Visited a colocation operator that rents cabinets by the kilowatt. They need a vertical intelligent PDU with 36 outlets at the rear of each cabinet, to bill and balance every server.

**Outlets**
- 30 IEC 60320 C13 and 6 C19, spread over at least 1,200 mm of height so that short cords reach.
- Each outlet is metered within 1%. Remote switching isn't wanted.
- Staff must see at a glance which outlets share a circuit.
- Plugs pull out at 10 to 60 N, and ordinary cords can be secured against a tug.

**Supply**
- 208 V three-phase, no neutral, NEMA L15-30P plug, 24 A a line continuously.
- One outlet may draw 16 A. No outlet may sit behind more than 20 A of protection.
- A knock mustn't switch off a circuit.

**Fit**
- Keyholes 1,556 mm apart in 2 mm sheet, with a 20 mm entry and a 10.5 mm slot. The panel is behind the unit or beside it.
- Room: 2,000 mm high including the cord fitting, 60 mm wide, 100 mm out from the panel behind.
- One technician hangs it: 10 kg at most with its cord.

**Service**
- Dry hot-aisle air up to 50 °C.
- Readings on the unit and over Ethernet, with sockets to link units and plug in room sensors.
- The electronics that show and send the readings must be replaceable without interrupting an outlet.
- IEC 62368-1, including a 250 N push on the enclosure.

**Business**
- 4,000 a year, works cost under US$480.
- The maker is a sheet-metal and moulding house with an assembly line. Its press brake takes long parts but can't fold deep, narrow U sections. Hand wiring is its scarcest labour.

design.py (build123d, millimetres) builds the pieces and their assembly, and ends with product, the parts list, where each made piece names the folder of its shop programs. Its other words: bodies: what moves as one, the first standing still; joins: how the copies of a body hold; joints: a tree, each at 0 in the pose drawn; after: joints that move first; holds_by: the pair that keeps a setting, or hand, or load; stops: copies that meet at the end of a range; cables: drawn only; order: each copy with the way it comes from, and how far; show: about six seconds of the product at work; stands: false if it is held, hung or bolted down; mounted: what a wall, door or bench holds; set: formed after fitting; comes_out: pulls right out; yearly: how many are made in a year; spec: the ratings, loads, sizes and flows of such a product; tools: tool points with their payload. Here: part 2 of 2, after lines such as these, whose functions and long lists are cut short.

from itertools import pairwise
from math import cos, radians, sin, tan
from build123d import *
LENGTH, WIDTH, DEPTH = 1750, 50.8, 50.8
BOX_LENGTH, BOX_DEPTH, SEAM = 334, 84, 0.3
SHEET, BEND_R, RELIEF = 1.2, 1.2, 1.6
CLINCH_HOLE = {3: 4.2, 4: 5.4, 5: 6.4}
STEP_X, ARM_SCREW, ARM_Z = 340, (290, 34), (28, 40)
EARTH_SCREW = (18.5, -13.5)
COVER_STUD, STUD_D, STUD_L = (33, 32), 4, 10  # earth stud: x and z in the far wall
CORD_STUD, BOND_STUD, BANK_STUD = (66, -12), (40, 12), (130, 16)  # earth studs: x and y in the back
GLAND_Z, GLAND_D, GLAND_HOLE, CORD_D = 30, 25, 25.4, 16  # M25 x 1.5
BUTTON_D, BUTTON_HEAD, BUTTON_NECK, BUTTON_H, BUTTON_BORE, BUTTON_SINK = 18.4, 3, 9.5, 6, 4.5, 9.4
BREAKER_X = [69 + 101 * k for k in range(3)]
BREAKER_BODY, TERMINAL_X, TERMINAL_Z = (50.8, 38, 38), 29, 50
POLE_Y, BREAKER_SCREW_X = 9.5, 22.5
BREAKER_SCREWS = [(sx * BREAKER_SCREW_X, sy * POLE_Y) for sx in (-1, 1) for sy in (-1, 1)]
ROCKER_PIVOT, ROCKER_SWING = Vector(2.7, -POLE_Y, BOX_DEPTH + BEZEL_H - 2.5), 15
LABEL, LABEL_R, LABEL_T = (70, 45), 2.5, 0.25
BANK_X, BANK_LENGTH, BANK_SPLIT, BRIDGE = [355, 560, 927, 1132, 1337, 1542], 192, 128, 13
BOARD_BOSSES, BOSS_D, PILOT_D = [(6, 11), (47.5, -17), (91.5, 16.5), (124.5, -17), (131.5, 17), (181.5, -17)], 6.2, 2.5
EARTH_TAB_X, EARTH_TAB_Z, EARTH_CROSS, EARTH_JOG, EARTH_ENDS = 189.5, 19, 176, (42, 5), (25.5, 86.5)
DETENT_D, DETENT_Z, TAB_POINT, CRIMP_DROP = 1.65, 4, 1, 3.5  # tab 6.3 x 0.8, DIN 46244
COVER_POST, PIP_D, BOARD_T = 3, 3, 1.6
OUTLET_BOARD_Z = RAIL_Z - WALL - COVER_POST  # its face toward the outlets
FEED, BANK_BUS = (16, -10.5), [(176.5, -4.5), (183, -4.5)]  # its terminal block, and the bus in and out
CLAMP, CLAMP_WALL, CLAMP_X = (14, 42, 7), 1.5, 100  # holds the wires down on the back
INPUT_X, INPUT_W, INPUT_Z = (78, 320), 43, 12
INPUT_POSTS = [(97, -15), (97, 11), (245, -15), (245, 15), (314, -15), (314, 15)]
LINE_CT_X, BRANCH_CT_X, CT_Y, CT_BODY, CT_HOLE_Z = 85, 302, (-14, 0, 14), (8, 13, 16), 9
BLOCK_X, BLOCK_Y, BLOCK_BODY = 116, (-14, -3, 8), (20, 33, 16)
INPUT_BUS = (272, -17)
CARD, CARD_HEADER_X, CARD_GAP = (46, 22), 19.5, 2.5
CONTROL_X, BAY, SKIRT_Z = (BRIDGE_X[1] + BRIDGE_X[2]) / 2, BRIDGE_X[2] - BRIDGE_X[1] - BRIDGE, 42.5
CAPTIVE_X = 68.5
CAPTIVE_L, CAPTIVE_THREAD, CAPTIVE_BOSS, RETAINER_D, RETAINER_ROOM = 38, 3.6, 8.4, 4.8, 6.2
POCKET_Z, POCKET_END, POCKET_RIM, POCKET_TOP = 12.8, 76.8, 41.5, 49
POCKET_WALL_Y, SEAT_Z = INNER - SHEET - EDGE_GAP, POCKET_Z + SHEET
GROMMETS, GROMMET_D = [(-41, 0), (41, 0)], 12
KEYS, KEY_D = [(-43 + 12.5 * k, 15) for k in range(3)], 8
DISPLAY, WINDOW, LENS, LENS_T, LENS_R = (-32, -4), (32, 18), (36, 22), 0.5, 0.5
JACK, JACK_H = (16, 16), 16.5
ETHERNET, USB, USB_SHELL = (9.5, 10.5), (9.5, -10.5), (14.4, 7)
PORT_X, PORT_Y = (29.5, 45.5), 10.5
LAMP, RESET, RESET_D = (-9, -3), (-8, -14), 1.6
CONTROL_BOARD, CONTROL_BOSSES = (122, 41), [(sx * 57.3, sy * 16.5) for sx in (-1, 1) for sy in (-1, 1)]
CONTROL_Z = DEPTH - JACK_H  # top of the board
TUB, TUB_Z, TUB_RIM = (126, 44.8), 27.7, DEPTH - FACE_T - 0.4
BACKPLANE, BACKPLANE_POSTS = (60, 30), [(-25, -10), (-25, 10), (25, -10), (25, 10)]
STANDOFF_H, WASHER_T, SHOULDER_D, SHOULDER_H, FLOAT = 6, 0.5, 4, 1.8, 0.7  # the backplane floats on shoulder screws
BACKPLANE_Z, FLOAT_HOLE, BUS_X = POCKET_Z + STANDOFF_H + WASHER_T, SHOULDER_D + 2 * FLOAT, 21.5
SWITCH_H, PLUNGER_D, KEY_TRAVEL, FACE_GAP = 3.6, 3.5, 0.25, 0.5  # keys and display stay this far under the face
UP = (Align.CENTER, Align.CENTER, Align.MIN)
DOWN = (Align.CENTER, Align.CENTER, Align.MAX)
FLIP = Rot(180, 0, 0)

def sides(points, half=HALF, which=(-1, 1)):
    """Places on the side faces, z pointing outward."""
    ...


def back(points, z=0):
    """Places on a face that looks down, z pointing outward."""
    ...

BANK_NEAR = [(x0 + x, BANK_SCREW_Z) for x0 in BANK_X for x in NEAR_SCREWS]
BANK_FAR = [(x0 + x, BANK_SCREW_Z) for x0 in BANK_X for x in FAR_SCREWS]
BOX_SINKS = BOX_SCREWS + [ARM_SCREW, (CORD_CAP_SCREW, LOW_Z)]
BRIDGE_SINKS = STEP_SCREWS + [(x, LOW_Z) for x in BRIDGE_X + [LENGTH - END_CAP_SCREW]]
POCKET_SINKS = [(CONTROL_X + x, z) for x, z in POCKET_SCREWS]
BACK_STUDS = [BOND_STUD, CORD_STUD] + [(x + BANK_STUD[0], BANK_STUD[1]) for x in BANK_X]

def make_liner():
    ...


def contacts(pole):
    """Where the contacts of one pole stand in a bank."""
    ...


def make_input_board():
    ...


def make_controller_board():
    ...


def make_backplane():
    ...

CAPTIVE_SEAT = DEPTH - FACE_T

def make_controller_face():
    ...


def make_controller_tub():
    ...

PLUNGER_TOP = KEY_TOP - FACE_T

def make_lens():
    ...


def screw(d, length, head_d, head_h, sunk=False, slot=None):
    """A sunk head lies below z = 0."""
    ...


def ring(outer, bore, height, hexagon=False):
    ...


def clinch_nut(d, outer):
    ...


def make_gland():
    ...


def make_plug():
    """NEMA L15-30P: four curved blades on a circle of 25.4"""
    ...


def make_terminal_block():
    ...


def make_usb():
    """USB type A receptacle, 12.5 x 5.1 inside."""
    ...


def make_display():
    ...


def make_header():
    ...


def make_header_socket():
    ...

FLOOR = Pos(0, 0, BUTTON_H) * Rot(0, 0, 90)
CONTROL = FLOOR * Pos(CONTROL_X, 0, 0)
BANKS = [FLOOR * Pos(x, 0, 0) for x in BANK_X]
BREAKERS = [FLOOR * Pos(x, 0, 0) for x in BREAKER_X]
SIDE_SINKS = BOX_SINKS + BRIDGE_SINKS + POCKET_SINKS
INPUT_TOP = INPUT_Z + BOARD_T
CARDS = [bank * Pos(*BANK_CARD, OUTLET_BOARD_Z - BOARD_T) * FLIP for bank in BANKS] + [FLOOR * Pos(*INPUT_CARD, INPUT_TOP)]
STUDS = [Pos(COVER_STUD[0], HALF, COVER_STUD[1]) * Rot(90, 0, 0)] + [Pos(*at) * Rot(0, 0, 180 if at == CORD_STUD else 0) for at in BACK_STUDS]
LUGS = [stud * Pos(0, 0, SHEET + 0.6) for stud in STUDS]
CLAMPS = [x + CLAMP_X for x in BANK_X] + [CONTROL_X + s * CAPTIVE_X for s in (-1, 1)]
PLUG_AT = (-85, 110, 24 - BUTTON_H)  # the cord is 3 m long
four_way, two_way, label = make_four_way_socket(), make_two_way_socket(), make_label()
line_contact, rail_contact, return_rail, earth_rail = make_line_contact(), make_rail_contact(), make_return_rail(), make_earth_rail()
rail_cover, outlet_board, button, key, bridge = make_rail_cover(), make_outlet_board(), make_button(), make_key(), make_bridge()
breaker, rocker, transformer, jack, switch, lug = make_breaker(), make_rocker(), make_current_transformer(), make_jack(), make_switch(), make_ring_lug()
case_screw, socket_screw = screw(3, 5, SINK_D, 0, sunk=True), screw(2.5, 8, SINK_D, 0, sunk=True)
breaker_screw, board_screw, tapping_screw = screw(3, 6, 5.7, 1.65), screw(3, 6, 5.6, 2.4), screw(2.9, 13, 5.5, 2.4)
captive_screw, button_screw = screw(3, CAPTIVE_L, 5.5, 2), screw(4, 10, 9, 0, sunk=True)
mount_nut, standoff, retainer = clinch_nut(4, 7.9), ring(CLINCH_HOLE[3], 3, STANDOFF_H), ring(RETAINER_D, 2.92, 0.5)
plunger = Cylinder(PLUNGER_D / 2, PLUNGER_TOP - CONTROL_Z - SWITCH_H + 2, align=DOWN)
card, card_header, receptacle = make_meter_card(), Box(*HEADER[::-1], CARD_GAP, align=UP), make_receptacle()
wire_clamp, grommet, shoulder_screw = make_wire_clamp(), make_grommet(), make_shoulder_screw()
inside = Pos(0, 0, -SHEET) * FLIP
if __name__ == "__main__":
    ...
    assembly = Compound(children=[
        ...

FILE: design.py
        *[bank * four_way for bank in BANKS[2:4]],  # Grey four-way socket
        *[bank * four_way for bank in BANKS[4:]],  # White four-way socket
        *[bank * two_way for bank in BANKS[:2]],  # Dark two-way socket
        *[bank * two_way for bank in BANKS[2:4]],  # Grey two-way socket
        *[bank * two_way for bank in BANKS[4:]],  # White two-way socket
        *[bank * p * line_contact for bank in BANKS for p in contacts("line")],  # Line contact

        *[bank * p * rail_contact for bank in BANKS for p in contacts("return") + contacts("earth")],  # Rail contact
        *[bank * return_rail for bank in BANKS],  # Return rail
        *[bank * earth_rail for bank in BANKS],  # Earth rail
        *[bank * Pos(EARTH_TAB_X, 0, EARTH_TAB_Z) * receptacle for bank in BANKS],  # Earth receptacle
        *[bank * rail_cover for bank in BANKS],  # Rail cover
        *[bank * Pos(0, 0, OUTLET_BOARD_Z) * FLIP * outlet_board for bank in BANKS],  # Outlet board
        *[bank * p * tapping_screw for bank in BANKS for p in back(BOARD_BOSSES, OUTLET_BOARD_Z - BOARD_T)],  # Bank screw
        *[FLOOR * p * socket_screw for p in sides(BANK_NEAR, which=[-1]) + sides(BANK_FAR, which=[1])],  # Socket screw
        *[place * breaker for place in BREAKERS],  # Breaker
        *[place * Pos(ROCKER_PIVOT) * rocker for place in BREAKERS],  # Rocker
        BREAKERS[0] * Pos(0, 0, BOX_DEPTH) * label,  # Dark label-1
        BREAKERS[1] * Pos(0, 0, BOX_DEPTH) * label,  # Grey label-1
        BREAKERS[2] * Pos(0, 0, BOX_DEPTH) * label,  # White label-1
        *[place * Pos(x, y, BOX_DEPTH + LABEL_T) * breaker_screw for place in BREAKERS for x, y in BREAKER_SCREWS],  # Breaker screw
        FLOOR * Pos(*EARTH_SCREW, BOX_DEPTH) * inside * clinch_nut(5, 8.7),  # Earth nut-1
        FLOOR * Pos(*EARTH_SCREW, BOX_DEPTH) * ring(12, 5.3, 0.8),  # Earth washer-1
        FLOOR * Pos(*EARTH_SCREW, BOX_DEPTH + 0.8) * screw(5, 8, 9.5, 3, slot=1.2),  # Earth screw-1
        *[FLOOR * stud * Cylinder(STUD_D / 2, STUD_L, align=UP) for stud in STUDS],  # Earth stud
        *[FLOOR * stud * Pos(0, 0, SHEET + z) * ring(8, 4.3, 0.6) for z in (0, 1.4) for stud in STUDS],  # Stud washer
        *[FLOOR * place * lug for place in LUGS],  # Ring lug
        *[FLOOR * stud * Pos(0, 0, SHEET + 2) * ring(7, 4, 3.2, hexagon=True) for stud in STUDS],  # Stud nut
        FLOOR * Pos(0, 0, GLAND_Z) * Rot(0, -90, 0) * make_gland(),  # Gland-1
        FLOOR * Pos(SHEET, 0, GLAND_Z) * Rot(0, 90, 0) * ring(32, GLAND_D, 6, hexagon=True),  # Gland nut-1
        FLOOR * Pos(PLUG_AT) * Rot(-90, 0, 0) * make_plug(),  # Plug-1
        *[FLOOR * Pos(x, y) * ring(CLINCH_HOLE[3], 3, INPUT_Z) for x, y in INPUT_POSTS],  # Long standoff
        *[CONTROL * Pos(x, y, POCKET_Z) * standoff for x, y in BACKPLANE_POSTS],  # Standoff
        *[FLOOR * Pos(x, y, INPUT_TOP) * board_screw for x, y in INPUT_POSTS],  # Board screw
        *[CONTROL * Pos(x, y, BACKPLANE_Z - WASHER_T) * ring(7, 3.2, WASHER_T) for x, y in BACKPLANE_POSTS],  # Backplane washer
        *[CONTROL * Pos(x, y, BACKPLANE_Z) * shoulder_screw for x, y in BACKPLANE_POSTS],  # Shoulder screw
        FLOOR * Pos(0, 0, SHEET) * make_liner(),  # Liner-1
        FLOOR * Pos(0, 0, INPUT_Z) * make_input_board(),  # Input board-1
        *[FLOOR * Pos(x, y, INPUT_TOP) * transformer for x in (LINE_CT_X, BRANCH_CT_X) for y in CT_Y],  # Current transformer
        FLOOR * Pos(BLOCK_X, BLOCK_Y[1], INPUT_TOP) * make_terminal_block(),  # Terminal block-1
        *[place * Pos(0, 0, CARD_GAP) * card for place in CARDS],  # Meter card
        *[place * Pos(s * CARD_HEADER_X, 0) * card_header for place in CARDS for s in (-1, 1)],  # Card header
        CONTROL * Pos(0, 0, BACKPLANE_Z) * make_backplane(),  # Backplane-1
        CONTROL * Pos(0, 0, BACKPLANE_Z + BOARD_T) * make_header_socket(),  # Backplane connector-1
        CONTROL * make_controller_face(),  # Controller face-1
        CONTROL * make_controller_tub(),  # Controller tub-1
        CONTROL * Pos(0, 0, CONTROL_Z - BOARD_T) * make_controller_board(),  # Controller board-1
        CONTROL * Pos(0, 0, CONTROL_Z - BOARD_T) * make_header(),  # Controller connector-1
        CONTROL * Pos(*DISPLAY) * make_display(),  # Display-1
        CONTROL * Pos(*DISPLAY, DEPTH - LENS_T) * make_lens(),  # Lens-1
        CONTROL * Pos(*ETHERNET, DEPTH) * Rot(0, 0, 90) * jack,  # Ethernet jack-1
        *[CONTROL * Pos(x, y, DEPTH) * Rot(0, 0, turn) * jack for y, turn in ((PORT_Y, 0), (-PORT_Y, 180)) for x in PORT_X],  # Port jack
        CONTROL * Pos(*USB, DEPTH) * make_usb(),  # USB port-1
        CONTROL * Pos(*LAMP, DEPTH) * Cylinder(1.5, JACK_H, align=DOWN),  # Status LED-1
        *[CONTROL * Pos(x, y, CONTROL_Z) * switch for x, y in KEYS],  # Key switch
        *[CONTROL * Pos(x, y, PLUNGER_TOP) * plunger for x, y in KEYS],  # Plunger
        *[CONTROL * Pos(x, y) * key for x, y in KEYS],  # Key
        *[CONTROL * p * tapping_screw for p in back(CONTROL_BOSSES, TUB_Z)],  # Tub screw
        *[CONTROL * Pos(s * CAPTIVE_X, 0, CAPTIVE_SEAT) * captive_screw for s in (-1, 1)],  # Captive screw
        *[CONTROL * Pos(s * CAPTIVE_X, 0, SEAT_Z + 0.4) * retainer for s in (-1, 1)],  # Retaining washer
    ])

COLOURS = {"Dark": "#3b424c plastic", "Grey": "#8c8c8c plastic", "White": "#f0eef0 plastic"}
PAINT, BLACK = "#242927 paint", "#1b1d1d plastic"


def made(name, material, finish):
    return {"folder": name.lower().replace(" ", "_").replace("-", "_"), "material": material, "finish": finish}


def bought(name, finish, material=None, grams=None, threads=()):
    """threads: (male, d, pitch, start, end)."""
    more = {"material": material, "grams": grams, "threads": [dict(zip(("male", "d", "pitch", "from", "to"), t)) for t in threads]}
    return {"bought": name, "finish": finish, **{word: value for word, value in more.items() if value}}


def named(name, *numbers):
    return [f"{name}-{n}" for n in numbers]


def run(name, first, count):
    return named(name, *range(first, first + count))


def at(x, y, z):
    return [-y, x, z + BUTTON_H]


def put(copies, way=None, travel=30):
    return {"put": copies, "from": way, "travel": travel} if way else {"put": copies}


ABOVE, BELOW, NEAR, FAR, AHEAD, BEHIND = [0, 0, 1], [0, 0, -1], [1, 0, 0], [-1, 0, 0], [0, 1, 0], [0, -1, 0]


def case_screws(points):
    """The screws at these points go in from both sides."""
    return [put([f"Case screw-{2 * SIDE_SINKS.index(p) + k}" for p in points], way, 10) for k, way in ((1, NEAR), (2, FAR))]


def mounting_nuts(first):
    return [put(named("Mounting nut", first, first + 2), FAR, 5), put(named("Mounting nut", first + 1, first + 3), NEAR, 5)]


def stud_steps(first, count, way):
    """Each lug has a stud of its own, and lies between two toothed washers on bare metal."""
    stack = ("Stud washer", first), ("Ring lug", first), ("Stud washer", first + len(STUDS)), ("Stud nut", first)
    return [put(run(name, n, count), way, 12) for name, n in stack]


def card_steps(n, way):
    return [put(run("Card header", 2 * n - 1, 2), way), put(named("Meter card", n), way)]

def bank_steps(k):
    colour, n = list(COLOURS)[k // 2], k + 1
    return [{"group": f"bank {n}", "steps": [
        put([f"{colour} four-way socket-{k % 2 + 1}"]), put([f"{colour} two-way socket-{k % 2 + 1}"], AHEAD),
        put(run("Line contact", 6 * k + 1, 6), BELOW),
        *[step for rail, first in (("Return rail", 1), ("Earth rail", 7)) for step in (
            {"group": f"{rail} {n}", "steps": [put(named(rail, n)), put(run("Rail contact", 12 * k + first, 6), ABOVE)]},
            put([f"@{rail} {n}"], BELOW, 40))],
        put(named("Rail cover", n), BELOW),
        {"group": f"board {n}", "steps": [put(named("Outlet board", n)), *card_steps(n, BELOW)]},
        put([f"@board {n}"], BELOW), put(run("Bank screw", len(BOARD_BOSSES) * k + 1, len(BOARD_BOSSES)), BELOW),
        put(named("Earth receptacle", n), BELOW)]},
        put([f"@bank {n}"], ABOVE, 50)]


FOOT_SCREWS = run("Case screw", 2 * len(SIDE_SINKS) + 2, 2)
ORDER = [
    put(["Channel-1"]), *mounting_nuts(5), put(run("Mounting nut", 9, 4), ABOVE, 10),
    put(run("Earth stud", 2, len(BACK_STUDS)) + run("Long standoff", 1, 6), BELOW), *stud_steps(2, len(BACK_STUDS), ABOVE),
    put(["Liner-1", *run("Wire clamp", 1, len(CLAMPS))], ABOVE, 60),  # the harness is laid in the open channel
    {"group": "pocket", "steps": [
        put(["Pocket-1"]), put(run("Standoff", 1, 4), BELOW), put(run("Grommet", 1, 2), ABOVE), put(run("Backplane washer", 1, 4), ABOVE),
        {"group": "backplane", "steps": [put(["Backplane-1"]), put(["Backplane connector-1"], ABOVE)]},
        put(["@backplane"], ABOVE), put(run("Shoulder screw", 1, 4), ABOVE)]},
    put(["@pocket"], ABOVE, 50), *case_screws(POCKET_SINKS),
    {"group": "step", "steps": [put(["First bridge-1"]), put(["Step plate-1"], BEHIND), put(named("Case screw", 2 * len(SIDE_SINKS) + 1), ABOVE)]},
    put(["@step"], ABOVE, 50), put(run("Bridge", 1, 6) + ["End cap-1"], ABOVE, 50), *case_screws(BRIDGE_SINKS),
    *[step for k in range(6) for step in bank_steps(k)],
    put(run("Socket screw", 1, len(BANK_NEAR)), NEAR), put(run("Socket screw", len(BANK_NEAR) + 1, len(BANK_FAR)), FAR),
    {"group": "input board", "steps": [put(["Input board-1"]), put(run("Current transformer", 1, 6) + ["Terminal block-1"], ABOVE), *card_steps(7, ABOVE)]},
    put(["@input board"], ABOVE, 50), put(run("Board screw", 1, 6), ABOVE),
    {"group": "cord entry", "steps": [put(["Cord cap-1"]), put(["Gland-1"], BEHIND), put(["Gland nut-1"], AHEAD)]},
    put(["@cord entry"], BEHIND, 40), put(FOOT_SCREWS, BELOW),  # the terminal block and the transformers are wired now, from above
    {"group": "breaker box", "steps": [
        put(["Breaker cover-1"]), *mounting_nuts(1), put(["Earth nut-1"], BELOW, 10), put(["Earth stud-1"], FAR),
        put([f"{colour} label-1" for colour in COLOURS], ABOVE),
        put(run("Breaker", 1, 3) + run("Rocker", 1, 3), BELOW, 90), put(run("Breaker screw", 1, 12), ABOVE), *stud_steps(1, 1, NEAR),
        put(["Earth washer-1"], ABOVE), put(["Earth screw-1"], ABOVE)]},
    put(["@breaker box"], ABOVE, 90), *case_screws(BOX_SINKS),
    put(run("Button", 1, 2), BELOW), put(run("Button screw", 1, 2), BELOW), put(["Plug-1"], FAR),
    {"group": "controller", "steps": [
        put(["Controller board-1"]), put(["Controller connector-1"], BELOW),
        put(["Display-1", "Ethernet jack-1", "USB port-1", "Status LED-1", *named("Port jack", 1, 3)], ABOVE), put(named("Port jack", 2, 4), ABOVE),
        put(run("Key switch", 1, 3) + run("Plunger", 1, 3), ABOVE), put(run("Key", 1, 3), ABOVE),
        put(["Controller face-1"], ABOVE), put(["Lens-1"], ABOVE), put(["Controller tub-1"], BELOW), put(run("Tub screw", 1, 4), BELOW),
        put(run("Captive screw", 1, 2), ABOVE), put(run("Retaining washer", 1, 2), BELOW)]},
    put(["@controller"], ABOVE, 40)]

ON_CONTROLLER = ["Controller connector-1", "Display-1", "Ethernet jack-1", "USB port-1", "Status LED-1", *run("Port jack", 1, 4), *run("Key switch", 1, 3)]
JOINS = [
    # nuts, studs and standoffs are clinched before any coating: the sheet flows into a groove in each
    *[[nut, sheet, "press"] for first, sheet in ((1, "Breaker cover-1"), (5, "Channel-1"), (9, "Channel-1")) for nut in run("Mounting nut", first, 4)],
    *[[copy, "Breaker cover-1", "press"] for copy in ("Earth nut-1", "Earth stud-1")],
    *[[copy, "Channel-1", "press"] for copy in run("Earth stud", 2, len(BACK_STUDS)) + run("Long standoff", 1, 6)],
    *[[post, "Pocket-1", "press"] for post in run("Standoff", 1, 4)],
    *[[copy, "Channel-1", "glue"] for copy in ["Liner-1", *run("Wire clamp", 1, len(CLAMPS))]],
    *[[f"{colour} label-1", "Breaker cover-1", "glue"] for colour in COLOURS], ["Lens-1", "Controller face-1", "glue"],
    *[[copy, f"Outlet board-{k + 1}", "solder"] for k in range(6) for copy in run("Line contact", 6 * k + 1, 6) + named("Return rail", k + 1)],
    *[[copy, f"{rail}-{k + 1}", how] for k in range(6) for rail, first in (("Return rail", 1), ("Earth rail", 7))
      for copy in run("Rail contact", 12 * k + first, 6) for how in ("stake", "solder")],
    *[[copy, "Input board-1", "solder"] for copy in run("Current transformer", 1, 6) + ["Terminal block-1"]],
    *[[header, copy, "solder"] for n, base in enumerate(run("Outlet board", 1, 6) + ["Input board-1"], 1)
      for header in run("Card header", 2 * n - 1, 2) for copy in (base, f"Meter card-{n}")],
    *[[copy, "Controller board-1", "solder"] for copy in ON_CONTROLLER], ["Backplane connector-1", "Backplane-1", "solder"],
    *[[f"Earth receptacle-{n}", f"Earth rail-{n}", "clamp"] for n in range(1, 7)],
    *[[f"Retaining washer-{n}", f"Captive screw-{n}", "press"] for n in (1, 2)]]  # pushed over the thread onto the screw's neck

# Wiring: 10 AWG cores and cover bond, 12 AWG branches and earth leads, and a four-core bus with a 300 V jacket
# Service loops, ferrules and the plugs on the bus are left off; the breakers' loops fold up between the breakers
CORE_D, WIRE_D, BUS_D, CORD_END = 4.2, 3.3, 3, 10
PHASES, EARTH = ["brown plastic", "black plastic", "grey plastic"], "green plastic"
CT_Z, CRIMP_Z, ENTRY_Z = INPUT_TOP + CT_HOLE_Z, EARTH_TAB_Z - CRIMP_DROP, OUTLET_BOARD_Z - BOARD_T - 4.5
OVER_Z, CROSS_Z, DUCT_Z = 41, 8.7, SHEET + CLAMP[2] / 2
BLOCK_IN, BLOCK_OUT = BLOCK_X - BLOCK_BODY[0] / 2, BLOCK_X + BLOCK_BODY[0] / 2
BUS_LANE, FEED_LANE, POLE_PITCH = -17.5, 1.8, 5
RISE_X, DROP_X = (129, 135, 140), (None, 346, 352)  # where each breaker's wires come up from the block, and down into the duct
FED_END = (1, -1, 1)  # the end of each breaker that takes the line
POLES = [  # in delta: breaker, side, phase, z at the block, y under the breakers, y of its transformer, y in the duct
    (0, -1, 0, 27, -13.5, CT_Y[0], None), (0, 1, 1, 27, 13.5, None, None),
    (1, -1, 1, 23.5, -5.5, CT_Y[1], -12.5), (1, 1, 2, 23.5, 5.5, None, -9),
    (2, -1, 0, 23.5, -POLE_Y, None, -5.5), (2, 1, 2, 27, POLE_Y, CT_Y[2], -2)]


def wire(d, finish, *corners):
    """Straight runs with rounded corners."""
    corners, through = [Vector(at(*corner)) for corner in corners], []
    for a, b in pairwise(corners):
        way, cut = (b - a).normalized(), min(2 * d, (b - a).length * 0.45)
        ends = a + way * cut * (a is not corners[0]), b - way * cut * (b is not corners[-1])
        through += [["frame", list(end), list(way)] for end in ends]
    return {"d": d, "finish": finish, "through": through}


def terminal(bank, pole):
    """A wire's way into one of the four poles of a bank's terminal block, from the cord end."""
    return [(bank + x, FEED[1] + POLE_PITCH * pole, ENTRY_Z) for x in (-3 if pole > 0 else 1, FEED[0] - 4)]


def pole_wires(k, side, phase, z, lane, transformer, duct):
    """From the terminal block to a breaker pole, from there to the first of its two banks, and on to the second."""
    y, clear = BLOCK_Y[phase], RISE_X[0] + 27 - z  # the lower wire of a terminal passes under the upper one
    line, load = [(BREAKER_X[k] + end * TERMINAL_X, side * POLE_Y, TERMINAL_Z) for end in (FED_END[k], -FED_END[k])]
    feed = [(x, line[1], OVER_Z + 2) if k < 2 else (x, side * FEED_LANE, OVER_Z) for x in (RISE_X[k], line[0])]
    under = [(*load[:2], OVER_Z), (load[0] + 12, lane, OVER_Z), (BRANCH_CT_X - 30, lane, OVER_Z)]
    past = [(BRANCH_CT_X + dx, lane, OVER_Z - 6) if transformer is None else (BRANCH_CT_X + dx, transformer, CT_Z) for dx in (-12, 24)]
    first, second = BANK_X[2 * k:2 * k + 2]
    along = [(x, duct, DUCT_Z) for x in (DROP_X[k], first - 9)] if duct else []
    inward, outward, onward = side / 2 - 1, 1 - side / 2, 5.2 - side * 1.8
    return [wire(WIRE_D, PHASES[phase], *corners) for corners in (
        [(BLOCK_OUT, y, z), (clear, y, z), *feed, line],
        [load, *under, *past, *along, *terminal(first, inward)],
        [*terminal(first, outward)[::-1], (first - 3, onward, DUCT_Z), (second - 14, onward, DUCT_Z), *terminal(second, outward)])]


def from_lug(n, reach):
    return tuple((LUGS[n] * Pos(reach, 0, 2.7)).position)


def earth_lead(n, x):
    """From a bank's earth tab to its own stud."""
    return wire(WIRE_D, EARTH, (x, 0, CRIMP_Z), (x, BANK_STUD[1], CRIMP_Z), from_lug(n, 32), from_lug(n, 8))


def bus_end(way, *corners):
    """From a plug of the bus, over the mains wires, to its own lane."""
    x, y, _ = corners[-1]
    return [*corners, (x, y, CROSS_Z), (x + 2 * way, BUS_LANE, CROSS_Z), (x + 14 * way, BUS_LANE, DUCT_Z)]


BUS_ENDS = sorted([bus_end(way, (bank + x, y, OUTLET_BOARD_Z - 8)) for bank in BANK_X for way, (x, y) in zip((-1, 1), BANK_BUS)]
                  + [bus_end(way, *[(CONTROL_X + x, y, BACKPLANE_Z - 2.4) for x in (way * BUS_X, hole)]) for way, (hole, y) in zip((-1, 1), GROMMETS)])
BUS_ENDS.insert(0, [(*INPUT_BUS, INPUT_TOP + 6), (*INPUT_BUS, 32), (INPUT_X[1] + 4, BUS_LANE, 32), (STEP_X + 4, BUS_LANE, DUCT_Z)])
CABLES = [
    {"d": CORD_D, "finish": "black rubber", "through": [["frame", at(CORD_END, 0, GLAND_Z), BEHIND], ["frame", at(-34, 0, GLAND_Z), BEHIND],
                                                        ["frame", at(-78, 30, GLAND_Z), [-1, -0.4, 0]], ["frame", at(*PLUG_AT), FAR]]},
    *[wire(CORE_D, colour, (-CORD_END, y / 3, GLAND_Z - 2), (CORD_END + 30, y / 3, GLAND_Z - 2), (LINE_CT_X - 14, y, CT_Z), (LINE_CT_X + 8, y, CT_Z),
           (BLOCK_IN - 5, entry, CT_Z), (BLOCK_IN, entry, CT_Z)) for colour, y, entry in zip(PHASES, CT_Y, BLOCK_Y)],
    wire(CORE_D, EARTH, (-CORD_END, 0, GLAND_Z + 4), (22, 0, GLAND_Z + 4), (26, -17, GLAND_Z - 4), from_lug(2, 34), from_lug(2, 8)),
    *[cable for pole in POLES for cable in pole_wires(*pole)],
    wire(CORE_D, EARTH, from_lug(0, 8), from_lug(0, 38), from_lug(1, 32), from_lug(1, 8)),
    *[earth_lead(n, x + EARTH_TAB_X) for n, x in enumerate(BANK_X, 3)],
    *[wire(BUS_D, "blue plastic", *a, *b[::-1]) for a, b in zip(BUS_ENDS[::2], BUS_ENDS[1::2])]]

UNDONE = {"screw 1": 2880, "screw 2": 2880}
BREAKER, TACT = "circuit breaker, hydraulic-magnetic, 2-pole 20 A 240 V, flat rocker", "tact switch 6 x 6 x 15.5, 12 V 50 mA"
product = {
    "name": "Vertical three-phase rack PDU, 36 metered outlets",
    "yearly": 4000,
    "pieces": {
        **{name: made(name, "steel DC01", PAINT) for name in ("Channel", "Breaker cover", "Cord cap", "End cap", "First bridge", "Bridge", "Step plate")},
        "Pocket": made("Pocket", "galvanised steel DX51D", "zinc steel"),
        **{f"{colour} {name}": made(name, "PC V0", finish) for colour, finish in COLOURS.items() for name in ("four-way socket", "two-way socket", "label")},
        "Line contact": made("Line contact", "brass C260", "tin"),
        "Rail contact": {**made("Rail contact", "brass C260", "tin"), "set": True},
        **{name: made(name, "copper", "tin") for name in ("Return rail", "Earth rail")},
        **{name: made(name, "FR4", "green plastic") for name in ("Outlet board", "Input board", "Meter card", "Controller board", "Backplane")},
        **{name: made(name, "PC V0", BLACK) for name in ("Rail cover", "Liner", "Controller tub")},
        "Controller face": made("Controller face", "PC V0", "#242927 plastic"),
        "Key": made("Key", "PC V0", "white plastic"),
        "Lens": made("Lens", "PC", "clear"),
        "Button": made("Button", "cold-heading steel C10C", "zinc steel"),
        "Case screw": bought("countersunk screw M3x5, undercut head, T10", "blackened steel", "steel", threads=[(True, 3, 0.5, [0, 0, -1], [0, 0, -5])]),
        "Socket screw": bought("countersunk thread-forming screw 2.5x8 for plastics, T8", "blackened steel", "steel", threads=[(True, 2.5, -1.1, [0, 0, -1.3], [0, 0, -8])]),
        "Captive screw": bought("captive pan head screw M3x38, T10", "zinc steel", "steel", threads=[(True, 3, 0.5, [0, 0, CAPTIVE_THREAD - CAPTIVE_L], [0, 0, -CAPTIVE_L])]),
        "Retaining washer": bought("nylon retaining washer M3", "white plastic", "PA6"),
        "Breaker screw": bought("ISO7380 M3x6", "blackened steel"),
        "Board screw": bought("ISO7045 M3x6", "zinc steel"),
        "Bank screw": bought("TAPPING 2.9x13", "zinc steel"),
        "Tub screw": bought("TAPPING 2.9x13", "zinc steel"),
        "Button screw": bought("ISO10642 M4x10", "zinc steel"),
        "Earth screw": bought("slotted pan head screw M5x8, ISO 1580", "#86d690 paint", "steel", threads=[(True, 5, 0.8, [0, 0, 0], [0, 0, -8])]),
        "Earth washer": bought("toothed washer M5", "zinc steel", "steel"),
        "Earth nut": bought("CLINCH M5", "zinc steel"),
        "Earth stud": bought("STUD M4x10", "zinc steel"),
        "Stud washer": bought("toothed washer M4", "zinc steel", "steel"),
        "Stud nut": bought("ISO4032 M4", "zinc steel"),
        "Ring lug": bought("crimp ring terminal M4, 12 to 10 AWG", "tin", "copper"),
        "Earth receptacle": bought("push-on flag receptacle clip 6.3 x 0.8, locking, crimp 12 to 10 AWG", "tin", "brass C260"),
        "Mounting nut": bought("CLINCH M4", "blackened steel"),
        "Standoff": bought("STANDOFF M3x6", "zinc steel"),
        "Long standoff": bought("STANDOFF M3x12", "zinc steel"),
        "Backplane washer": bought("ISO7089 M3", "zinc steel"),
        "Shoulder screw": bought("shoulder screw M3x5, shoulder 4 x 1.8", "zinc steel", "steel", threads=[(True, 3, 0.5, [0, 0, 0], [0, 0, -5])]),
        "Wire clamp": bought("self-adhesive flat cable clamp, 39 x 4 opening", "white plastic", "PA6 V0", 2),
        "Grommet": bought("split rubber grommet 12, bore 6.5", "black rubber", "rubber", 0.5),
        "Gland": bought("cable gland M25 with strain relief, 13 to 18 mm", BLACK, "PA6", 25, [(True, GLAND_D, 1.5, [0, 0, 0], [0, 0, -10])]),
        "Gland nut": bought("gland locknut M25", BLACK, "PA6", 4, [(False, GLAND_D, 1.5, [0, 0, 0], [0, 0, 6])]),
        "Plug": bought("locking mains plug NEMA L15-30P, 250 V 30 A", BLACK, "PA6", 170),
        "Breaker": bought(BREAKER, "#2c302f plastic", "PBT-GF30 V0", 130, [(False, 3, 0.5, [x, y, BOX_DEPTH - SHEET], [x, y, BOX_DEPTH - SHEET - 6]) for x, y in BREAKER_SCREWS]),
        "Rocker": bought(BREAKER, "#363a39 plastic", "PBT-GF30 V0", 2),
        "Current transformer": bought("current transformer 30 A 2000:1, board pins", BLACK, "PBT-GF30 V0", 6),
        "Terminal block": bought("feed-through terminal block, 3-pole 40 A 300 V, board pins", "grey plastic", "PA6 V0", 25),
        "Display": bought("OLED display module 1.3 in, 128 x 64, 3.3 V 0.1 W", "#1d4f82 plastic", "glass", 5),
        "Ethernet jack": bought("RJ45 jack, upright, shielded, with magnetics", "nickel", "PBT-GF30 V0", 5),
        "Port jack": bought("RJ45 jack, upright", BLACK, "PBT-GF30 V0", 3),
        "USB port": bought("USB type A receptacle, upright", "nickel", "steel", 2),
        "Status LED": bought("LED 3 mm green on a spacer, 2 V 0.02 W", "green plastic", "PC", 0.2),
        "Key switch": bought(TACT, BLACK, "PA6", 0.3),
        "Plunger": bought(TACT, BLACK, "PA6", 0.1),
        "Controller connector": bought("pin header 2 x 6, 2.54 mm, sequenced in three lengths", BLACK, "PBT-GF30 V0", 0.8),
        "Card header": bought("pin header, 2 x 6 short contacts at 2.54 mm, 3 A", BLACK, "PBT-GF30 V0", 0.6),
        "Backplane connector": bought("socket strip 2 x 6, 2.54 mm", BLACK, "PBT-GF30 V0", 1),
    },
    "bodies": {
        "frame": ["Channel-1"],
        "controller": ["Controller face-1", "Controller tub-1", "Controller board-1", "Lens-1", *ON_CONTROLLER, *run("Tub screw", 1, 4)],
        **{f"rocker {n}": [f"Rocker-{n}"] for n in (1, 2, 3)},
        **{f"key {n}": [f"Key-{n}", f"Plunger-{n}"] for n in (1, 2, 3)},  # a key can lift 0.5 off its plunger
        **{f"screw {n}": [f"Captive screw-{n}", f"Retaining washer-{n}"] for n in (1, 2)},
    },
    "joins": JOINS,
    "joints": [
        *[{"name": f"breaker {n}", "type": "hinge", "on": "frame", "moves": f"rocker {n}", "at": at(*ROCKER_PIVOT + (x, 0, 0)), "axis": FAR,
           "range": [0, ROCKER_SWING], "holds_by": [f"Rocker-{n}", f"Breaker-{n}"]} for n, x in enumerate(BREAKER_X, 1)],
        {"name": "swap", "type": "slide", "on": "frame", "moves": "controller", "at": at(CONTROL_X, 0, DEPTH), "axis": ABOVE, "range": [0, 60], "comes_out": True, "after": UNDONE,
         "holds_by": "hand"},  # at home its two screws hold it
        *[{"name": f"screw {n}", "type": "screw", "on": "frame", "moves": f"screw {n}", "at": at(CONTROL_X + s * CAPTIVE_X, 0, DEPTH), "axis": ABOVE,
           "pitch": 0.5, "range": [0, UNDONE[f"screw {n}"]], "comes_out": True} for n, s in ((1, -1), (2, 1))],  # captive, they leave with the controller
        *[{"name": f"key {n}", "type": "slide", "on": "controller", "moves": f"key {n}", "at": at(CONTROL_X + x, y, DEPTH), "axis": BELOW,
           "range": [0, KEY_TRAVEL], "holds_by": [f"Plunger-{n}", f"Key switch-{n}"]} for n, (x, y) in enumerate(KEYS, 1)],
    ],
    "stops": [
        *[{"joint": f"breaker {n}", "at": end, "between": [f"Rocker-{n}", f"Breaker-{n}"]} for n in (1, 2, 3) for end in (0, ROCKER_SWING)],
        {"joint": "swap", "at": 0, "between": ["Controller face-1", "Pocket-1"]},
        *[{"joint": f"key {n}", "at": KEY_TRAVEL, "between": [f"Plunger-{n}", f"Key switch-{n}"]} for n in (1, 2, 3)],
    ],
    "cables": CABLES,
    "order": ORDER,
    "show": [
        {"move": {f"breaker {n}": ROCKER_SWING for n in (1, 2, 3)}, "seconds": 0.5},
        {"move": {f"breaker {n}": 0 for n in (1, 2, 3)}, "seconds": 0.5},
        {"light": True, "seconds": 0.6},
        {"move": {"key 2": KEY_TRAVEL}, "seconds": 0.3}, {"move": {"key 2": 0}, "seconds": 0.3},
        {"move": UNDONE, "seconds": 0.8}, {"move": {"swap": 60}, "seconds": 1.2},
        {"move": {"swap": 0}, "seconds": 1.2}, {"move": dict.fromkeys(UNDONE, 0), "seconds": 0.8},
    ],
    "stands": False,
    "mounted": ["Button-1", "Button-2"],
    "spec": {
        "volts": 208, "watts": 8600, "ip": 20,  # passed on over three phases, 24 A a line and 16 A a branch; its own loss is 25 W
        "grams": 5500,  # without cord and wires
        "mates": [["Dark two-way socket-1", "C13"], ["Dark four-way socket-1", "C19"], ["Ethernet jack-1", "RJ45 jack"], ["Port jack-1", "RJ45 jack"]],
        "swap": {"pull": ABOVE, "grip": "Controller face-1", "tools": True, "undo": run("Captive screw", 1, 2)},
        "floats": {"Backplane connector-1": FLOAT},
        "amps": {"Return rail-1": 16, "Line contact-1": 16, "Rail contact-1": 16},
        "live": {"Return rail-1": 208, "Line contact-1": 208, "Rail contact-1": 208},
    },
}
